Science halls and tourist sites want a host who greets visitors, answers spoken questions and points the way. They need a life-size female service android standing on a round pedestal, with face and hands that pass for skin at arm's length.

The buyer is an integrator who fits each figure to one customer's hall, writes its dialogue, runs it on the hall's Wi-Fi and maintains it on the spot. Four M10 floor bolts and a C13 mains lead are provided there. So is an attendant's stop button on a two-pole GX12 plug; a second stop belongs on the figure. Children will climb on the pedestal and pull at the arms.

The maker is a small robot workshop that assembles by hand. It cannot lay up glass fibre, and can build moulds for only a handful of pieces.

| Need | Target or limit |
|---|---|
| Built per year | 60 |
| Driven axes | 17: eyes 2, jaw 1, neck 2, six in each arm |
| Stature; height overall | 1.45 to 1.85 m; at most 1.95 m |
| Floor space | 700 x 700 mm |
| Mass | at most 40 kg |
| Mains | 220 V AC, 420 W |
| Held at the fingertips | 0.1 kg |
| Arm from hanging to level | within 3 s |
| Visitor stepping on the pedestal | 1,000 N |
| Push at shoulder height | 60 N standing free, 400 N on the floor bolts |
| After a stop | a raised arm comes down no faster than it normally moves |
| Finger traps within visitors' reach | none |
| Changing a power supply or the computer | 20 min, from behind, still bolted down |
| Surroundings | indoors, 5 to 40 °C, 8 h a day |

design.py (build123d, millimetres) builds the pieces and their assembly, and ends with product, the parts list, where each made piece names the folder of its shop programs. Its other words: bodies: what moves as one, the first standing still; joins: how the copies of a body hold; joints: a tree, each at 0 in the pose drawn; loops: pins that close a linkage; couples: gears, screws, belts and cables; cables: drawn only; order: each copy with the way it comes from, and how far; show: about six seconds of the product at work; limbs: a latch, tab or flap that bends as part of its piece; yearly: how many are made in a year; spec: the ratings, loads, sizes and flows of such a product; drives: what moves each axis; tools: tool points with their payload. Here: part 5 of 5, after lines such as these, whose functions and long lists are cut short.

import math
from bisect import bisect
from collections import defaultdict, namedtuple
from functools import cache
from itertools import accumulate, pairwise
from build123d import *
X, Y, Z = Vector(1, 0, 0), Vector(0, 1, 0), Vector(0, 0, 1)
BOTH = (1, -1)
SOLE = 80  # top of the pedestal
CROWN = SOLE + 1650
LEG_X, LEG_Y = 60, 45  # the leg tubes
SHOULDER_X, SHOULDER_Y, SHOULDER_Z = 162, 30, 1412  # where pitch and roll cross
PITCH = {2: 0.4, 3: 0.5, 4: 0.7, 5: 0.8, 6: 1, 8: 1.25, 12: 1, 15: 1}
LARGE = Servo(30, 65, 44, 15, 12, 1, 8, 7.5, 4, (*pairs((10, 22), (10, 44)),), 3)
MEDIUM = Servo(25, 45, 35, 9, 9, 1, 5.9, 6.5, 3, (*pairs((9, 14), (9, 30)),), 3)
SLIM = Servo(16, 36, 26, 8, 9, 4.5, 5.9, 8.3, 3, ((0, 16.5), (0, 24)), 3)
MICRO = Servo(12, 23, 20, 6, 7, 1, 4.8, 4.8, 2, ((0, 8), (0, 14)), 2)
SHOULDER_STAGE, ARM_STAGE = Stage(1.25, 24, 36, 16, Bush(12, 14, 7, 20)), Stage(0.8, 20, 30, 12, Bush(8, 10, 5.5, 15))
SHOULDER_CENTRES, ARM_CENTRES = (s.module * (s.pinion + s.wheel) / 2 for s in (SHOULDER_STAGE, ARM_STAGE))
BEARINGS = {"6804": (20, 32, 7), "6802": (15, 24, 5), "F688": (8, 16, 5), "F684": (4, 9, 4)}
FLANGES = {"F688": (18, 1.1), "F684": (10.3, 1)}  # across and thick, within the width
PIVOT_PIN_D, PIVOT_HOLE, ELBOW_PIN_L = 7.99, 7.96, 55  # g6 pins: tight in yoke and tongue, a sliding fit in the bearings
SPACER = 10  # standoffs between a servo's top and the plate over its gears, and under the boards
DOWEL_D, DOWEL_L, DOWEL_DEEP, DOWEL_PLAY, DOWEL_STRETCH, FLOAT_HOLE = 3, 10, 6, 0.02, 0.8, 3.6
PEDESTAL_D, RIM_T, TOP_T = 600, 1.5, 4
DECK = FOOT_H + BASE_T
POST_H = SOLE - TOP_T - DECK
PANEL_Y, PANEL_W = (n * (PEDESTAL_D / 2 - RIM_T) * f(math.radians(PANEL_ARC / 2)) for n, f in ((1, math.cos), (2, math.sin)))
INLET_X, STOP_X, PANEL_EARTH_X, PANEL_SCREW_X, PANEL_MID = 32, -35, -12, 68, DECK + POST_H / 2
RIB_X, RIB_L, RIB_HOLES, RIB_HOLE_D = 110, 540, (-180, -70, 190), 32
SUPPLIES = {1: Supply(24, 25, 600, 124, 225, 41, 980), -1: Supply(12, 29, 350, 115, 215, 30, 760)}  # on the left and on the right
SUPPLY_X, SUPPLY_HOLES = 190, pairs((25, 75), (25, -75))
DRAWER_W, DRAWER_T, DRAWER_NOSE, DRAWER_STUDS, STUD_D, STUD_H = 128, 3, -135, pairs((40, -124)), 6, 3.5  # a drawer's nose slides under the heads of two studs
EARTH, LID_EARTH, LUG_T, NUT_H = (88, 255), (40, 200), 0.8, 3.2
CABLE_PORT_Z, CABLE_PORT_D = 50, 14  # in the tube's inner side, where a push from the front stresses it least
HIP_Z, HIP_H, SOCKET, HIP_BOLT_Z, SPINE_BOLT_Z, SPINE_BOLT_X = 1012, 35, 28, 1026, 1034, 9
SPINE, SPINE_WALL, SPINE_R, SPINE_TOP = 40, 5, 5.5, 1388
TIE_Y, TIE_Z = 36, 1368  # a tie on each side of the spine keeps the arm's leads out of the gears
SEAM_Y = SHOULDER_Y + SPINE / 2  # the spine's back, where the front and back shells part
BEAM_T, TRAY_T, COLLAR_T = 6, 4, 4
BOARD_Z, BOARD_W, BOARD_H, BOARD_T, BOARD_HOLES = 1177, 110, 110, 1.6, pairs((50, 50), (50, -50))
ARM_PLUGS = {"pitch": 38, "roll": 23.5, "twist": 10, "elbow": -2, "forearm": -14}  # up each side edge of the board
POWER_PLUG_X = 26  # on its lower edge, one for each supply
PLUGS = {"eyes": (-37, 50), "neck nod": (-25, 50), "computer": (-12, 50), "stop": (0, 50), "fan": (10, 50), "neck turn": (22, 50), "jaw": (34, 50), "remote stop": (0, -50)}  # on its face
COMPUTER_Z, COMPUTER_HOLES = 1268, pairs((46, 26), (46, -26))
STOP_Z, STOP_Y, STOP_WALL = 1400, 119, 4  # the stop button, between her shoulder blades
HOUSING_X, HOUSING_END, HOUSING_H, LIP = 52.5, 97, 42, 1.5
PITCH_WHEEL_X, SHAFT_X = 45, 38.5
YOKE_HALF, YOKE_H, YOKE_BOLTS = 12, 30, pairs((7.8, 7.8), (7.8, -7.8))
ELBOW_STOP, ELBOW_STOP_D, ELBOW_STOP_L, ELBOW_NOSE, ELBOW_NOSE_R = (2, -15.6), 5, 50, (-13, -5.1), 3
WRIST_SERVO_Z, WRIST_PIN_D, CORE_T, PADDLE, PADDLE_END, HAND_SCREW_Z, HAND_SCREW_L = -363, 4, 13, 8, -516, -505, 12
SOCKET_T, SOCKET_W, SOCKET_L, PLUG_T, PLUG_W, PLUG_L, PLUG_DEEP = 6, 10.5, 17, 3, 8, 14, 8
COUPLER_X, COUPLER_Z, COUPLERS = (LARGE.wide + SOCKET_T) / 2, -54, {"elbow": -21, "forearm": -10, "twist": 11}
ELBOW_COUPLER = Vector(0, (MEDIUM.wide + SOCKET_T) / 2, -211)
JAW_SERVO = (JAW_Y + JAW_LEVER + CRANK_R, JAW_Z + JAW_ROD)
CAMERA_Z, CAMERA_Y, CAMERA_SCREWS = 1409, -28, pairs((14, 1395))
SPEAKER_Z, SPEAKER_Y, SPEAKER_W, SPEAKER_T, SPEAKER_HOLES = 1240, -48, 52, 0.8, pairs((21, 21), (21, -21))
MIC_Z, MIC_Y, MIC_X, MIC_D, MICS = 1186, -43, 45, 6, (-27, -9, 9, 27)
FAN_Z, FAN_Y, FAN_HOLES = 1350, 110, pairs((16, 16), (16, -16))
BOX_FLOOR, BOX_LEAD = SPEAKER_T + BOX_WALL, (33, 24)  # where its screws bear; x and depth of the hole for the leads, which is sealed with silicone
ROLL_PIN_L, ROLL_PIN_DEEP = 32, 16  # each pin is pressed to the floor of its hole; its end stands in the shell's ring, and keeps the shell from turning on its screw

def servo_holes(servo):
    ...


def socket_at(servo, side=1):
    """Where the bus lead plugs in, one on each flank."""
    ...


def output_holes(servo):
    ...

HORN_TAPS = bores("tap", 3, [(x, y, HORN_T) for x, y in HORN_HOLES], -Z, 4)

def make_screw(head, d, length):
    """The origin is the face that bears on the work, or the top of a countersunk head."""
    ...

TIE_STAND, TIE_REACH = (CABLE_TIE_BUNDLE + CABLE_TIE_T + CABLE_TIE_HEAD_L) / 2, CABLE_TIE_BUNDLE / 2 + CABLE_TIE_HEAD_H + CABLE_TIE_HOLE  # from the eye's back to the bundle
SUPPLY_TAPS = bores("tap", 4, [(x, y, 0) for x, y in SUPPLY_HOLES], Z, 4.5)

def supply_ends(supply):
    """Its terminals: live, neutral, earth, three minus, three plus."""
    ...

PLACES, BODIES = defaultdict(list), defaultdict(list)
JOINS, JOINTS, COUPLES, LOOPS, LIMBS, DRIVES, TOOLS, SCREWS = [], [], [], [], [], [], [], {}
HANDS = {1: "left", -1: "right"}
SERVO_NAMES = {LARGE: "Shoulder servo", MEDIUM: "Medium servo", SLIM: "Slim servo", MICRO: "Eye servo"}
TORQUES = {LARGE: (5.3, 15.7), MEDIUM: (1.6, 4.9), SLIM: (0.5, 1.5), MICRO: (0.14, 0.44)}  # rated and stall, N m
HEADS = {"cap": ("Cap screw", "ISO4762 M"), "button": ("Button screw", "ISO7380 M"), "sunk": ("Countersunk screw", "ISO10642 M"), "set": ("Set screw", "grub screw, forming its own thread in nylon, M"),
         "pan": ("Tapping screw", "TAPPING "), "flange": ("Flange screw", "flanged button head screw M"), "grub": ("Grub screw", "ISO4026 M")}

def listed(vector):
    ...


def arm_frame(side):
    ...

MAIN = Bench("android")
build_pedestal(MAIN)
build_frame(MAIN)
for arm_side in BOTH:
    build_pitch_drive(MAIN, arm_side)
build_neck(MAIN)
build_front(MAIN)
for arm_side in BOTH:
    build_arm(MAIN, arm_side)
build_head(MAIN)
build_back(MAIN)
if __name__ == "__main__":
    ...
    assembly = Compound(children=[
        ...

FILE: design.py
        *[place * make_screw("button", 3, 20) for place in PLACES["Button screw M3x20"]],  # Button screw M3x20
        *[place * make_screw("button", 3, 25) for place in PLACES["Button screw M3x25"]],  # Button screw M3x25
        *[place * make_screw("button", 4, 6) for place in PLACES["Button screw M4x6"]],  # Button screw M4x6
        *[place * make_screw("button", 4, 8) for place in PLACES["Button screw M4x8"]],  # Button screw M4x8
        *[place * make_screw("button", 4, 12) for place in PLACES["Button screw M4x12"]],  # Button screw M4x12
        *[place * make_screw("button", 5, 10) for place in PLACES["Button screw M5x10"]],  # Button screw M5x10
        *[place * make_screw("cap", 2, 8) for place in PLACES["Cap screw M2x8"]],  # Cap screw M2x8
        *[place * make_screw("cap", 4, 12) for place in PLACES["Cap screw M4x12"]],  # Cap screw M4x12
        *[place * make_screw("cap", 4, 16) for place in PLACES["Cap screw M4x16"]],  # Cap screw M4x16
        *[place * make_screw("cap", 4, 30) for place in PLACES["Cap screw M4x30"]],  # Cap screw M4x30
        *[place * make_screw("cap", 4, 50) for place in PLACES["Cap screw M4x50"]],  # Cap screw M4x50
        *[place * make_screw("cap", 5, 12) for place in PLACES["Cap screw M5x12"]],  # Cap screw M5x12
        *[place * make_screw("cap", 6, 45) for place in PLACES["Cap screw M6x45"]],  # Cap screw M6x45
        *[place * make_screw("cap", 6, 65) for place in PLACES["Cap screw M6x65"]],  # Cap screw M6x65
        *[place * make_screw("cap", 8, 16) for place in PLACES["Cap screw M8x16"]],  # Cap screw M8x16
        *[place * make_screw("flange", 2, 6) for place in PLACES["Flange screw M2x6"]],  # Flange screw M2x6
        *[place * make_screw("flange", 3, 6) for place in PLACES["Flange screw M3x6"]],  # Flange screw M3x6
        *[place * make_screw("flange", 3, 8) for place in PLACES["Flange screw M3x8"]],  # Flange screw M3x8
        *[place * make_screw("flange", 4, 8) for place in PLACES["Flange screw M4x8"]],  # Flange screw M4x8
        *[place * make_screw("grub", 4, HAND_SCREW_L) for place in PLACES["Grub screw M4x12"]],  # Grub screw M4x12
        *[place * make_screw("grub", 5, 6) for place in PLACES["Grub screw M5x6"]],  # Grub screw M5x6
        *[place * make_screw("grub", 5, 16) for place in PLACES["Grub screw M5x16"]],  # Grub screw M5x16
        *[place * make_screw("pan", 2.9, 9.5) for place in PLACES["Tapping screw 2.9x9.5"]],  # Tapping screw 2.9x9.5
        *[place * make_screw("pan", 2.9, 16) for place in PLACES["Tapping screw 2.9x16"]],  # Tapping screw 2.9x16
        *[place * make_screw("pan", 3.9, 13) for place in PLACES["Tapping screw 3.9x13"]],  # Tapping screw 3.9x13
        *[place * make_screw("set", 2, 5) for place in PLACES["Set screw M2x5"]],  # Set screw M2x5
        *[place * make_screw("sunk", 3, 8) for place in PLACES["Countersunk screw M3x8"]],  # Countersunk screw M3x8
        *[place * make_screw("sunk", 3, 10) for place in PLACES["Countersunk screw M3x10"]],  # Countersunk screw M3x10
        *[place * make_screw("sunk", 4, 6) for place in PLACES["Countersunk screw M4x6"]],  # Countersunk screw M4x6
    ])

ALLOY, SHEET_ALLOY, STEEL = "aluminium 6061-T6", "aluminium 5052-H32", "mild steel S235"
GEAR_STEEL = "alloy steel 42CrMo4"  # the bar is bought quenched and tempered (+QT, yield 650 MPa or more)
SILVER, NAVY, FLESH = "#c4c8cd metallic paint", "#16234f paint", "#e2b39e plastic"
MADE = {
    ("PA12", SILVER): ["Chest shell", "Back cover", "Abdomen panel", "Pelvis shell", "Seat shell", "Upper arm shell A", "Upper arm shell B", "Shoulder cap", "Upper elbow ring",
                       "Lower elbow ring A", "Lower elbow ring B", "Forearm shell", *(f"{hand} {part} shell" for hand in ("Left", "Right") for part in ("thigh", "knee", "shin", "foot"))],
    ("PA12", "black paint"): ["Left elbow cover", "Right elbow cover", "Shoulder guard"],
    ("PA12", "white plastic"): ["Skull front", "Skull rear", "Jaw", "Eye bracket", "Eye cradle", "Speaker box", "Left hand skeleton", "Right hand skeleton"],
    ("foam", "black rubber"): ["Speaker gasket", "Microphone gasket"],  # closed cells
    ("resin", "white plastic"): ["Eyeball", "Teeth", "Eye crank"],
    ("resin", "#33231c paint"): ["Iris"],
    ("silicone", FLESH): ["Face skin", "Neck skin", "Left hand skin", "Right hand skin"],  # heat-cured liquid silicone, which shrinks 2.5 %: Shore 5 A for the face, 10 A for the rest
    (STEEL, NAVY): ["Base plate", "Base rib", "Rim stay"],
    ("steel DC01", NAVY): ["Pedestal rim", "Inlet panel"],
    (SHEET_ALLOY, NAVY): ["Pedestal top", "Supply hatch", "Left supply tray", "Right supply tray"],
    (STEEL, "zinc steel"): ["Leg flange", "Ballast"],
    ("structural steel S355", "zinc steel"): ["Leg tube"],
    (SHEET_ALLOY, "aluminium"): ["Twist plate", "Neck cheek", "Head plate", "Jaw rod", "Eye link"],
    (SHEET_ALLOY, "black anodised"): ["Board tray", "Collar plate"],
    (ALLOY, "black anodised"): ["Hip block", "Spine", "Shoulder beam", "Elbow tongue"],
    (ALLOY, "aluminium"): ["Pitch housing", "Pitch plate", "Pinion plate", "Pitch sleeve", "Pitch spacer", "Twist sleeve", "Twist spacer", "Shoulder yoke", "Arm plate", "Twist housing", "Left elbow cheek",
                           "Right elbow cheek", "Bearing holder", "Forearm housing", "Forearm shaft", "Hand core", "Crank", "Neck turntable"],
    ("aluminium 7075-T6", "aluminium"): ["Twist shaft", "Wrist plate"],
    ("steel C45", "blackened steel"): ["Pitch shaft"],
    ("steel DC01", "blackened steel"): ["Wrist rod"],
    ("galvanised steel DX51D", "zinc steel"): ["Rear hatch"],
    (GEAR_STEEL, "blackened steel"): ["Shoulder wheel", "Shoulder pinion", "Arm wheel", "Twist pinion", "Elbow pinion"],
    ("FR4", "green plastic"): ["Motion board"],
}
PIECES = {name: {"folder": name.lower().replace(" ", "_"), "material": material, "finish": finish} for (material, finish), names in MADE.items() for name in names}
for hollow in ("Chest shell", "Abdomen panel", "Pelvis shell", "Left thigh shell", "Right thigh shell"):
    PIECES[hollow]["inside"] = "black plastic"


def thread(d, start, end, male=False, forming=False):
    return {"male": male, "d": d, "pitch": -PITCH[d] if forming else PITCH[d], "from": listed(start), "to": listed(end)}


def tapped(holes):
    return [thread(h.d, h.at, h.at + h.along * h.depth) for h in holes]


def bought(piece, name, material, finish, grams=None, threads=None):
    PIECES[piece] = {key: value for key, value in (("bought", name), ("material", material), ("finish", finish), ("grams", grams), ("threads", threads)) if value}


for servo_kind, volts, amps, grams in ((LARGE, 24, 4.5, 240), (MEDIUM, 12, 3, 86), (SLIM, 12, 1.2, 32), (MICRO, 6.5, 0.9, 13)):
    rating = f"bus servo {volts} V {amps} A, {TORQUES[servo_kind][0]} N m rated, {TORQUES[servo_kind][1]} N m stall, steel gears, magnetic encoder"
    bought(SERVO_NAMES[servo_kind] + " case", rating, "aluminium", "black anodised", grams, tapped(servo_holes(servo_kind)))
    bought(SERVO_NAMES[servo_kind] + " output", rating, "steel", "steel", None, tapped(output_holes(servo_kind)))
for bearing_kind in BEARINGS:
    for which in ("inner", "outer"):
        bought(f"Bearing {bearing_kind} {which} ring", "flanged ball bearing {}ZZ, {} x {} x {}".format(bearing_kind, *BEARINGS[bearing_kind]) if bearing_kind in FLANGES else "BEARING " + bearing_kind, "steel", "steel")

for screw_name, (screw_head, screw_d, screw_l) in SCREWS.items():
    bought(screw_name, f"{HEADS[screw_head][1]}{screw_d}x{screw_l}", "steel", "zinc steel", None,
           [thread(screw_d, Z * 0, Z * -screw_l, True, screw_head == "set")] if screw_head in ("flange", "set") else None)
for piece_name in PLACES:
    if piece_name.startswith(("Shim", "Spacer")):
        bought(piece_name, piece_name.lower().replace("shim", "shim ring").replace("spacer", "spacer sleeve"), *["steel" if piece_name.startswith("Shim") else "aluminium"] * 2)
for standoff_l in (50, POST_H):
    bought(f"Standoff M4x{standoff_l}", f"hexagon standoff M4 x {standoff_l}, female-female", "aluminium", "aluminium", None, [thread(4, Z * 0, Z * standoff_l)])
bought("Shaft nut M15", "slotted shaft nut DIN 981 KM2, M15 x 1", "steel", "steel", None, [thread(15, Z * 0, Z * 5)])
bought("Shaft nut M12", "hex lock nut M12x1, 15 across flats, 2.5 high", "steel", "steel", None, [thread(12, Z * 0, Z * 2.5)])
bought("Standoff M3x10", "hexagon standoff M3 x 10, male-female, 6 mm stud", "brass", "nickel", 2.2, [thread(3, Z * 0, Z * -6, True), thread(3, Z * SPACER, Z * (SPACER - 6))])
for pin_name, pin_l in (("Roll pin", ROLL_PIN_L), ("Elbow pin", ELBOW_PIN_L)):
    bought(pin_name, f"hardened and ground pin 8 g6 x {pin_l}", "steel", "steel")
bought("Elbow stop pin", f"hardened and ground pin {ELBOW_STOP_D} m6 x {ELBOW_STOP_L}", "steel", "steel")
for pin_name, pin_size in (("Dowel", f"{DOWEL_D}x{DOWEL_L}"), ("Wrist pin", "4x12"), ("Eye pin", "2x20")):
    bought(pin_name, "ISO2338 " + pin_size, "steel", "steel")
for plain in (SHOULDER_STAGE.bush, ARM_STAGE.bush):
    bought(f"Bush {plain.bore}x{plain.seat}", f"flanged composite bush {plain.bore} x {plain.seat} x {plain.long}, flange {plain.flange}", "steel", "steel")
bought("Circlip", "shaft circlip DIN 471 15 x 1, groove 14.3 x 1.1", "spring steel", "blackened steel", 0.72)
PIECES["Circlip"]["flexible"] = True
bought("Weld stud", "flangeless aluminium stud M4 x 10 for discharge welding", "aluminium", "aluminium", None, [thread(4, Z * 0, Z * 10, True)])
bought("Link screw", "shoulder screw M2, 3 x 2.4 shoulder", "steel", "steel", None, [thread(2, Z * 0, Z * -3, True)])
bought("Link tapping screw", "thread-forming shoulder screw 2 mm for plastics, 3 x 2.4 shoulder", "steel", "steel", None, [thread(2, Z * 0, Z * -4, True, True)])
bought("Servo horn", "servo disc horn, 25 teeth", "aluminium", "aluminium", None, tapped(HORN_TAPS))
bought("Rubber foot", "screw-on rubber foot 20 x 10", "rubber", "black rubber")
for unit in SUPPLIES.values():
    bought(f"Power supply {unit.volts} V", f"enclosed power supply 220 V AC to {unit.volts} V {unit.amps} A {unit.watts} W, protected against overload, overvoltage and short circuit",
           "aluminium", "aluminium", unit.grams, tapped(SUPPLY_TAPS))
bought("Mains inlet", "IEC appliance inlet with switch and 8 A fuse, C14, 10 A, snap-in, 1.5 mm", "PA6", "black plastic", 32)
STOP = "latching mushroom stop switch for a 22 mm hole, 24 V 3 A, normally closed"
bought("Stop button", STOP, "PA6", "red plastic", 23, [{"male": True, "d": 22, "pitch": 1.5, "from": [0, 0, -13], "to": [0, 0, -0.5]}])
bought("Stop button nut", STOP, "PA6", "grey plastic", 4, [{"male": False, "d": 22, "pitch": 1.5, "from": [0, 0, 0], "to": [0, 0, 6]}])
bought("Stop button contacts", STOP, "PA6", "grey plastic", 28)
bought("Remote stop socket", "panel socket GX12, 2 poles, 5 A", "zinc", "nickel", 6, [thread(12, Z * 0, Z * 9.5, True)])
bought("Remote stop nut", "panel nut M12x1, 14 across flats, 2 high", "zinc", "nickel", 1, [thread(12, Z * 0, Z * 2)])
bought("Remote stop plug", "cable plug GX12, 2 poles, bridged", "zinc", "nickel", 12, [thread(12, Z * 4.5, Z * 9.5)])
bought("Earth lug", "crimp ring terminal M4", "copper", "tin")
bought("Earth stud", "ISO7380 M4x16", "steel", "zinc steel")
bought("Earth lock washer", "serrated lock washer DIN 6798 A 4.3", "steel", "zinc steel")
bought("Earth nut", "ISO4032 M4", "steel", "zinc steel")
bought("Rib grommet", "rubber grommet for a 32 mm hole, 4 mm panel", "rubber", "black rubber")
bought("Leg grommet", "rubber grommet for a 14 mm hole, 5.5 mm panel", "rubber", "black rubber")
bought("Cable bush", "slit rubber grommet sleeve for an 11 mm hole, 24 long", "rubber", "black rubber")
bought("Cable tie", "nylon cable tie with an M4 screw eye, 3.6 wide, drawn round an 8 mm bundle", "PA6", "white plastic", 0.8)
bought("Insert M2", "INSERT M2x4", "brass", "brass")
for half_name, half_grams in (("Lead socket", 1.2), ("Lead plug", 0.6)):
    bought(half_name, "keyed, latching in-line connector, 3 poles, 2.5 pitch, 5 A, on an adhesive base", "PA6", "black plastic", half_grams)
bought("Computer", "single-board computer 5 V 7.5 W with Wi-Fi 802.11b/g/n, 4 USB ports", "FR4", "green plastic", 70)
bought("Camera", "USB camera module 5 V 1 W, 1280 x 1024, M12 lens", "FR4", "black plastic", 14)
bought("Speech module", "USB speech module 5 V 4 W, four microphones, 3 W amplifier", "FR4", "black plastic", 22)
bought("Speaker", "speaker 50 mm, 4 ohm 3 W", "steel", "black paint", 95)
bought("Fan", "fan 40 x 10, 24 V 1 W", "PBT", "black plastic", 14)
bought("Wig", "bob wig with fringe, heat-resistant fibre", "fabric", "#33251f fabric", 160)

# Rails: 220 V AC from the fused, switched inlet to the two supplies, and nowhere else. Each feeds the motion board by a 4 mm2 pair up its leg. A gesture takes some 300 W from the mains.
#   24 V 25 A, left: behind a stop relay, four shoulder servos (18 A all stalled) and a 6.5 V 2 A regulator for the eyes; ahead of it, behind a 2 A fuse,
#     the fan, the stop loop, and 5 V 3 A for the computer, its camera and speech module, and the board's own controller. 19.5 A in all.
#   12 V 29 A, right: behind a second stop relay, six medium and five slim servos (24 A all stalled).
# Earth: from the inlet to a stud in the base, and from there to both supplies and the pedestal's top.
# Every servo holds its own driver and encoder, and has a flat three-wire lead (plus, minus, data) and a fuse of its own on the motion board, so that no plug carries more than one motor's current:
#   5 A for pitch and roll; 3.15 A for arm twist, elbow, neck turn and nod; 1.6 A for the jaw. Only the small ones share: forearm twist and wrist (2.5 A), eye pan and tilt (the regulator's 2 A).
#   An arm is wired as it is built: two leads go through the bare twist shaft, and each servo is plugged before its ring goes on. These leads end in three in-line sockets under the shoulder.
#   Four leads in a braided sleeve run from the board through the pitch shaft, the roll servo's first, and on through the yoke as the arm is offered up. With cap, shells and guard off,
#   four plugs and the four yoke screws free the arm. The lead that flexes in the elbow is a short one of its own, plugged under the elbow's covers and under the lower ring.
# The stop button on her back and the remote stop's socket lie in series with both relays' coils, and the controller watches both motor rails. A relay that drops, at a stop or a mains cut,
#   puts 1 ohm across its rail: the motors brake on their own current, and a raised arm sinks at about a quarter of its speed.
# The controller limits each arm servo to a tenth of its stall torque over what the arm's weight asks, and backs off when it meets that limit.
# The camera and the speech module hang on the computer's USB, the speaker on the speech module. The computer's 3.3 V serial port reaches the controller through a level shifter.
CABLES, WIRE_D = [], 1.3  # 0.34 mm2, fine-stranded
PAIR, BUS, STOP_LOOP = ("black", "red"), ("black", "red", "white"), ("yellow", "orange")


def cable(d, colours, *stretches):
    """One cable, or a ribbon of wires that lies flat in each bend. stretches: (body, frame, points), from one plug to the other."""
    bodies, spots = zip(*((body, (frame * Pos(Vector(p))).position) for body, frame, points in stretches for p in points))
    runs = [b - a for a, b in pairwise(spots)]
    headings = [(a + b).normalized() for a, b in pairwise([runs[0], *runs, runs[-1]])]
    normals = [a.normalized().cross(b.normalized()) for a, b in pairwise(runs)]
    across, flats = next(n for n in normals if n.length > 0.05), []
    for heading, normal in zip(headings, [normals[0], *normals, normals[-1]]):
        across = across.normalized() + normal * math.copysign(4, normal.dot(across))
        across -= heading * across.dot(heading)
        flats.append(across.normalized())
    for k, colour in enumerate([colours] if isinstance(colours, str) else colours):
        shift = 0 if isinstance(colours, str) else d * (k - (len(colours) - 1) / 2)
        CABLES.append({"d": d, "finish": colour + " plastic", "through": [[body, listed(p + flat * shift), listed(heading)] for body, p, flat, heading in zip(bodies, spots, flats, headings)]})


def fixed(*points, body="frame"):
    return body, Location(), points


BOARD_FACE = SEAM_Y + TRAY_T + SPACER + BOARD_T


def plug(name):
    """Two points, out of a plug on the motion board's face."""
    x, z = PLUGS[name]
    return [(-x, BOARD_FACE + rise, BOARD_Z + z) for rise in (0, 11)]


def side_plug(name, side):
    """Out of a plug on the board's edge, and forward through the tray."""
    z = BOARD_Z + ARM_PLUGS[name]
    return [(side * 52, BOARD_FACE + 1, z), (side * 65, BOARD_FACE + 2, z + 1), (side * 73, 59, z + 4), (side * 72, 45, z + 9)]


def up_the_leg(side, y, shift, drop=0):
    """In at the tube's port, past the hip bolt on one side or the other, and out behind the hip block."""
    x, z = side * LEG_X, CABLE_PORT_Z - drop
    return [(x - side * 30, LEG_Y + y, z), (x - side * 9, LEG_Y + y, z), (x + side * 4, LEG_Y + y, z + 15), (x + shift / 2, LEG_Y + y, 130), (x + shift, LEG_Y + y, 950), (x + shift, LEG_Y + y, HIP_BOLT_Z - 10),
            (x + shift, LEG_Y + y, HIP_Z + HIP_H - 4), (x + shift - side * 3, LEG_Y + 10, 1054), (0.75 * x + shift, LEG_Y + 25, 1061)]


def wire_pedestal():
    """The supplies' wires lie in loops, long enough to draw each out until its terminals stand clear of the rim."""
    tab = lambda x, z, back=0: (INLET_X - x, PANEL_Y - 32 - back, PANEL_MID + z)
    low_lug, high_lug = (EARTH[0] - 18, EARTH[1], DECK + 3.2), (EARTH[0], EARTH[1] - 18, DECK + 8)
    for s, supply in SUPPLIES.items():
        def from_supply(k, slot):
            end, y, z = supply_ends(supply)[k] + (s * SUPPLY_X, 0, DECK + DRAWER_T), RIB_HOLES[-1] + 4.5 * (slot % 3 - 1), PANEL_MID + 4.5 * (slot // 3) - 2
            high = 66 - 4.5 * slot
            return [end, end + (0, 14, 16), (end.X, 146, high), (s * 196, 186, high), (s * 176, 222, high), (s * 150, 226, high), (s * 140, y + 12, z), (s * (RIB_X + 14), y, z), (s * (RIB_X - 12), y, z)]

        for k, colour, z in ((0, "brown", 4), (1, "blue", -4)):
            cable(2.8, colour, fixed(*from_supply(k, k), (18 + s * 32, 198, PANEL_MID + z), tab(14, z, 25), tab(14, z)))
        earth = [(62, 206, 34), (46, 232, 24), (56, EARTH[1] - 2, DECK + 3), low_lug] if s > 0 else [(-40, 180, 34), (50, 176, 28), (82, 200, 25), (EARTH[0], 222, DECK + 8), high_lug]
        cable(2.8, "yellow green", fixed(*from_supply(2, 2), *earth))
        for k, colour, way in ((4, "black", -1), (7, "red", 1)):
            x = s * POWER_PLUG_X + 3.6 * way
            cable(3.7, colour, fixed(*from_supply(k, 3 + (way > 0)), (s * 50, 150 + 3 * way, 50), (s * (14 - 2 * way), 72, 50), *up_the_leg(s, -2 * way, 6 * way * s), (x + s * 3, 76, 1084),
                                     (x, BOARD_FACE + 4, 1104), (x, BOARD_FACE + 2, BOARD_Z - 40)))
    cable(2.8, "yellow green", fixed(tab(-11.5, 0), tab(-11.5, 0, 10), (40, 234, 40), (34, 238, 27), (50, EARTH[1] + 1, DECK + 3), low_lug))
    panel_lug = Vector(PANEL_EARTH_X, PANEL_Y - RIM_T - 3.2, PANEL_MID - 18)
    cable(2.8, "yellow green", fixed(panel_lug, panel_lug - (0, 3, 6), (PANEL_EARTH_X, 268, DECK + 3), (PANEL_EARTH_X, 226, DECK + 3), (10, 212, DECK + 3), (24, 246, DECK + 2), (50, EARTH[1] + 4, DECK + 3), low_lug))
    high = SOLE - TOP_T - 3.2
    cable(2.8, "yellow green", fixed(high_lug, (EARTH[0], 224, DECK + 12), (92, 214, 46), (86, LID_EARTH[1] + 4, 66), (70, LID_EARTH[1], high), (LID_EARTH[0] + 18, LID_EARTH[1], high)))
    remote = lambda back: (STOP_X, PANEL_Y - RIM_T - 10 - back, PANEL_MID)
    leg = up_the_leg(-1, 0, 6, -3.2)
    cable(WIRE_D, STOP_LOOP, fixed(remote(0), remote(30), (-12, 130, 54), (-10, 66, 54), *leg[:3], *((x, y - 4.5, z) for x, y, z in leg[3:7]), (-46, 55, 1055), (-26, 72, 1062), (-4, 84, 1100), (0, 85, 1118), *plug("remote stop")[::-1]))


def wire_torso():
    cable(3, "grey", fixed(*plug("computer"), (16, 87, 1236), (36, 92, 1250), (44, 87, COMPUTER_Z - 4), (45, 74.6, COMPUTER_Z)))
    # These two are long enough for the back cover to be held aside.
    cable(1.2, PAIR, fixed(*plug("fan"), (-10, 88, 1238), (-8, 98, 1290), (-17, 100, 1302), (-26, 98, 1290), (-30, 96, 1256), (-40, 93, 1245), (-50, 93, 1256), (-44, 101, 1325), (-30, 105, 1347), (-20, 105, FAN_Z)))
    cable(WIRE_D, STOP_LOOP, fixed(*plug("stop"), (1, 89, 1238), (2, 99, 1270), (4, 101, 1292), (15, 102, 1304), (26, 101, 1292), (27, 99, 1272), (38, 97, 1260), (49, 96, 1272), (48, 96, 1330), (38, 86, 1386), (30, 80, 1399), (19, 80, STOP_Z)))
    usb = lambda z: [(-51, 73, COMPUTER_Z + z), (-62, 72, COMPUTER_Z + z), (-72, 60, COMPUTER_Z + z - 4)]
    cable(3, "black", fixed(*usb(10), (-72, 40, 1272), (-54, 0, 1300), (-16, -6, 1375), (-3, -12, 1397), (0, CAMERA_Y + BOARD_T, 1403)))
    cable(3, "black", fixed(*usb(-10), (-76, 40, 1250), (-66, 0, 1215), (-28, -19, 1182), (-20, -31, 1176), (-20, MIC_Y + BOARD_T, 1176)))
    x, y = BOX_LEAD[0], SPEAKER_Y + BOX_LEAD[1]
    cable(1.2, PAIR, fixed((x, MIC_Y + BOARD_T, 1182), (x, -32, 1184), (x, y, 1196), (x, y, 1208), (x, y, 1216), (x - 1, y - 1, 1230), (x - 5, y - 7, 1238), (21.5, -34, SPEAKER_Z)))


def wire_arm(side):
    hand, frame, s = HANDS[side], arm_frame(side), side
    upper, fork, lower, forearm = (f"{hand} {name}" for name in ("upper arm", "elbow fork", "lower elbow", "forearm"))

    def through_shaft(name, y, layer):
        """Through the tie on the spine, into the hollow shaft, out of the yoke and down the outside of the roll servo. Two leads lie side by side, in two layers."""
        bore = lambda x: (s * x, SHOULDER_Y + y, SHOULDER_Z + layer)
        tied = [(s * (SPINE / 2 + TIE_STAND - layer), TIE_Y - TIE_REACH + y, TIE_Z + z) for z in (-46, -10, 10)]
        rise = (s * (54 - 8 * layer), 26 + 2 * y, BOARD_Z + ARM_PLUGS[name] + 42)
        return (fixed(*side_plug(name, s), rise, (s * (36 - 3 * layer), 23 + y, 1290), *tied, (s * (24 - layer), 28 + y, 1401), (s * (30 - layer / 2), SHOULDER_Y + y, SHOULDER_Z - 1 + layer), bore(SHAFT_X + 4)),
                fixed(bore(SHOULDER_X - 20), bore(SHOULDER_X + YOKE_HALF - 4), bore(SHOULDER_X + YOKE_HALF + 2), body=f"{hand} shoulder"),
                (upper, frame, [(s * (19 + layer), y, -21), (s * (20 + layer), (y + COUPLERS.get(name, y)) / 2, -33)]))

    def coupler(name, *heights):
        return [(s * COUPLER_X, COUPLERS[name], COUPLER_Z + z) for z in heights]

    def through_twist(name, layer):
        """From its socket round the twist servo, through the slot under it, down the hollow shaft, and out under its disc: forward or backward."""
        way = math.copysign(1, layer)
        round_servo = [(19 + layer, -18 + 3 * layer, -86), (13, -20 + layer, -97), (0, -21 + layer, -100), (-18 + layer, -17 + layer, -103)] if s > 0 else [(-23 - layer, -14 + 2 * layer, -92)]
        return ((upper, frame, [*coupler(name, -SOCKET_L, -SOCKET_L - 3), *round_servo, (-26 - layer, -3, -114), (-24 - layer, 0, -123 - layer), (-16, 0, -126.8 - layer), (-6, 0, -126.8 - layer), (-layer, 0, -133)]),
                (fork, frame, [(0, layer, -156), (0, layer, -163), (0, way * 7, -169.5), (0, way * 15, -170.5)]))

    flank = (s * (HOUSING_END - LARGE.high / 2), SHOULDER_Y + socket_at(LARGE).X, SHOULDER_Z - SHOULDER_CENTRES - socket_at(LARGE).Y)
    cable(WIRE_D, BUS, fixed(*side_plug("pitch", s), (s * 67, 38, 1250), (s * 65, 40, 1300), (s * 69, 47, 1319), (s * 74, 53, 1328), flank))
    cable(WIRE_D, BUS, *through_shaft("roll", 2.1, 0.8), (upper, frame, [(s * 23, 1, -50), (s * 25, -2, -70), (s * 21, -5, -78), (s * 14, -5, -79.5)]))
    for name, y, layer in (("twist", 2.1, -0.8), ("elbow", -2.1, -0.8), ("forearm", -2.1, 0.8)):
        cable(WIRE_D, BUS, *through_shaft(name, y, layer), (upper, frame, coupler(name, PLUG_L - PLUG_DEEP + 4, PLUG_L - PLUG_DEEP)))
    cable(WIRE_D, BUS, (upper, frame, [*coupler("twist", -SOCKET_L, -SOCKET_L - 3), (s * 19, 17, -88), (s * 6 - 4, 22, -100), (-8, 18, -107), (-8, 11.5, -107.5)]))
    cable(WIRE_D, BUS, *through_twist("elbow", -0.8), (fork, frame, [(0, -22, -175.5), (-3, -19, -181), (-5, -11.5, -181.7)]))
    cable(WIRE_D, BUS, *through_twist("forearm", 0.8), (fork, frame, [(-6, 22, -176), (-19, 19, -186), (-25, 16, -203), ELBOW_COUPLER - (SOCKET_L + 4, 0, -1), ELBOW_COUPLER - X * SOCKET_L]))
    slack = [(16, 16.5, -201), (13, 20, -188), (2, 24, -182), (-8, 25, -189), (-5, 24, -199), (4, 23, -207)]  # paid out as the elbow folds
    cable(WIRE_D, BUS, (fork, frame, [ELBOW_COUPLER + X * (PLUG_L - PLUG_DEEP), ELBOW_COUPLER + (PLUG_L - PLUG_DEEP + 5, 0, 1), *slack, (7.5, 16, -224)]),
          (lower, frame, [(7.5, 19, -245), (9, 20.5, -252), (14, 21, -260), (17, 21, -267), (14, 20.3, -272.3), (7, 20, -272.5)]))
    coil = [(21 * math.cos(math.radians(a)), 21 * math.sin(math.radians(a)), -311.5 - (a - 180) / 120) for a in range(180, 440, 48)]  # it tightens and widens as the forearm twists
    cable(WIRE_D, BUS, (lower, frame, [(-7, 20, -272.5), (-13, 20.5, -274), (-16, 21, -284), (-16, 21, -300), (-19, 16, -311)]),
          (forearm, frame, [*coil, (-3, 22, -322), (-15, 18, -332), (-19, 11, -339), (-14, 8, -343), (-7, 8, -343)]))


def wire_head():
    def up_the_back(name, x):
        return [*plug(name), (-PLUGS[name][0], 86, 1239), (x, 86, 1300), (x, 72, 1362), (x, 62, 1404)]

    cable(WIRE_D, BUS, fixed(*up_the_back("neck turn", -25), (-23, 42, 1422), (-22, 20, 1424), (-19, 10, 1417), (-11.5, 10, 1415.5)))
    cable(WIRE_D, BUS, fixed(*up_the_back("neck nod", 26), (29, 44, 1423), (32, 24, 1430), (35, 15, 1445)),
          fixed((46, 16, 1470), (28, 6, 1490), (6, 8, 1506), (0, 16, 1519), (0, 26.5, 1520), body="neck"))
    cable(WIRE_D, BUS, fixed(*up_the_back("jaw", -34), (-35, 50, 1424), (-38, 48, 1442), (-52, 52, 1457)), fixed((-44, 62, 1473), (-22, 71, 1487), (4, 72, 1510), (5, 69, 1534), body="neck"),
          fixed((8, 62, 1566), (12, 66, 1602), (12, 68, 1625), (12, 75, 1650), (12, 71, 1661), (12, JAW_SERVO[0] + socket_at(SLIM).X, 1662), body="head"))
    cable(WIRE_D, BUS, fixed(*up_the_back("eyes", 35), (35, 50, 1424), (38, 48, 1442), (52, 52, 1457)), fixed((44, 62, 1473), (22, 66, 1485), (-4, 65, 1510), (-6, 64, 1534), body="neck"),
          fixed((-10, 55, 1572), (-4, 42, 1606), (12, 22, 1620), body="head"), fixed((16, 4, 1626), (12, -4, 1627), (5, -5, 1627), body="eye cradle"))
    cable(WIRE_D, BUS, fixed((-5, -5, 1627), (-12, -6, 1627), (-16, -16, 1636), body="eye cradle"), fixed((-13, -23, 1652), (-5, -24, 1654), (-2, -30, 1645), (-2, -39, 1643), body="head"))


wire_pedestal()
wire_torso()
for arm_side in BOTH:
    wire_arm(arm_side)
wire_head()

REST = {d["joint"]: 0 for d in DRIVES}
WAVE = {"neck turn": -25, "right shoulder pitch": 75, "right shoulder roll": 15, "right elbow": 55, "right forearm twist": 70}
POINT = {"neck turn": 35, "eye pan": 20, "eye tilt": 8, "left shoulder pitch": 35, "left shoulder roll": 30, "left arm twist": 35, "left elbow": 50, "left forearm twist": 70, "left wrist": -15}
GREETING = [(1.9, WAVE | {"eye pan": -20, "right arm twist": -5}), (0.6, WAVE | {"eye tilt": -8, "jaw": 10, "right arm twist": 25, "right wrist": 20}),
            (0.6, WAVE | {"neck nod": 12, "right arm twist": -5, "right wrist": -20}), (1.6, POINT | {"jaw": 10, "right shoulder pitch": 15, "right elbow": 30}), (1.3, {})]

product = {
    "name": "Female service android",
    "yearly": 60,
    "pieces": PIECES,
    "bodies": {"frame": BODIES["frame"], **BODIES},
    "joins": JOINS,
    "joints": JOINTS,
    "limbs": LIMBS,
    "loops": LOOPS,
    "couples": COUPLES,
    "drives": DRIVES,
    "tools": TOOLS,
    "cables": CABLES,
    "order": MAIN.steps,
    "show": [{"move": REST | pose, "seconds": seconds} for seconds, pose in GREETING],
    "spec": {"grams": 39000, "volts": 220, "watts": 420, "size": [PEDESTAL_D, None, CROWN],
             "loads": [{"on": "Pedestal top-1", "newtons": 1000, "way": [0, 0, -1], "at": [0, -180, SOLE]},  # a visitor steps up
                       {"on": "Shoulder beam-1", "newtons": 60, "way": [0, 1, 0]}]},
}
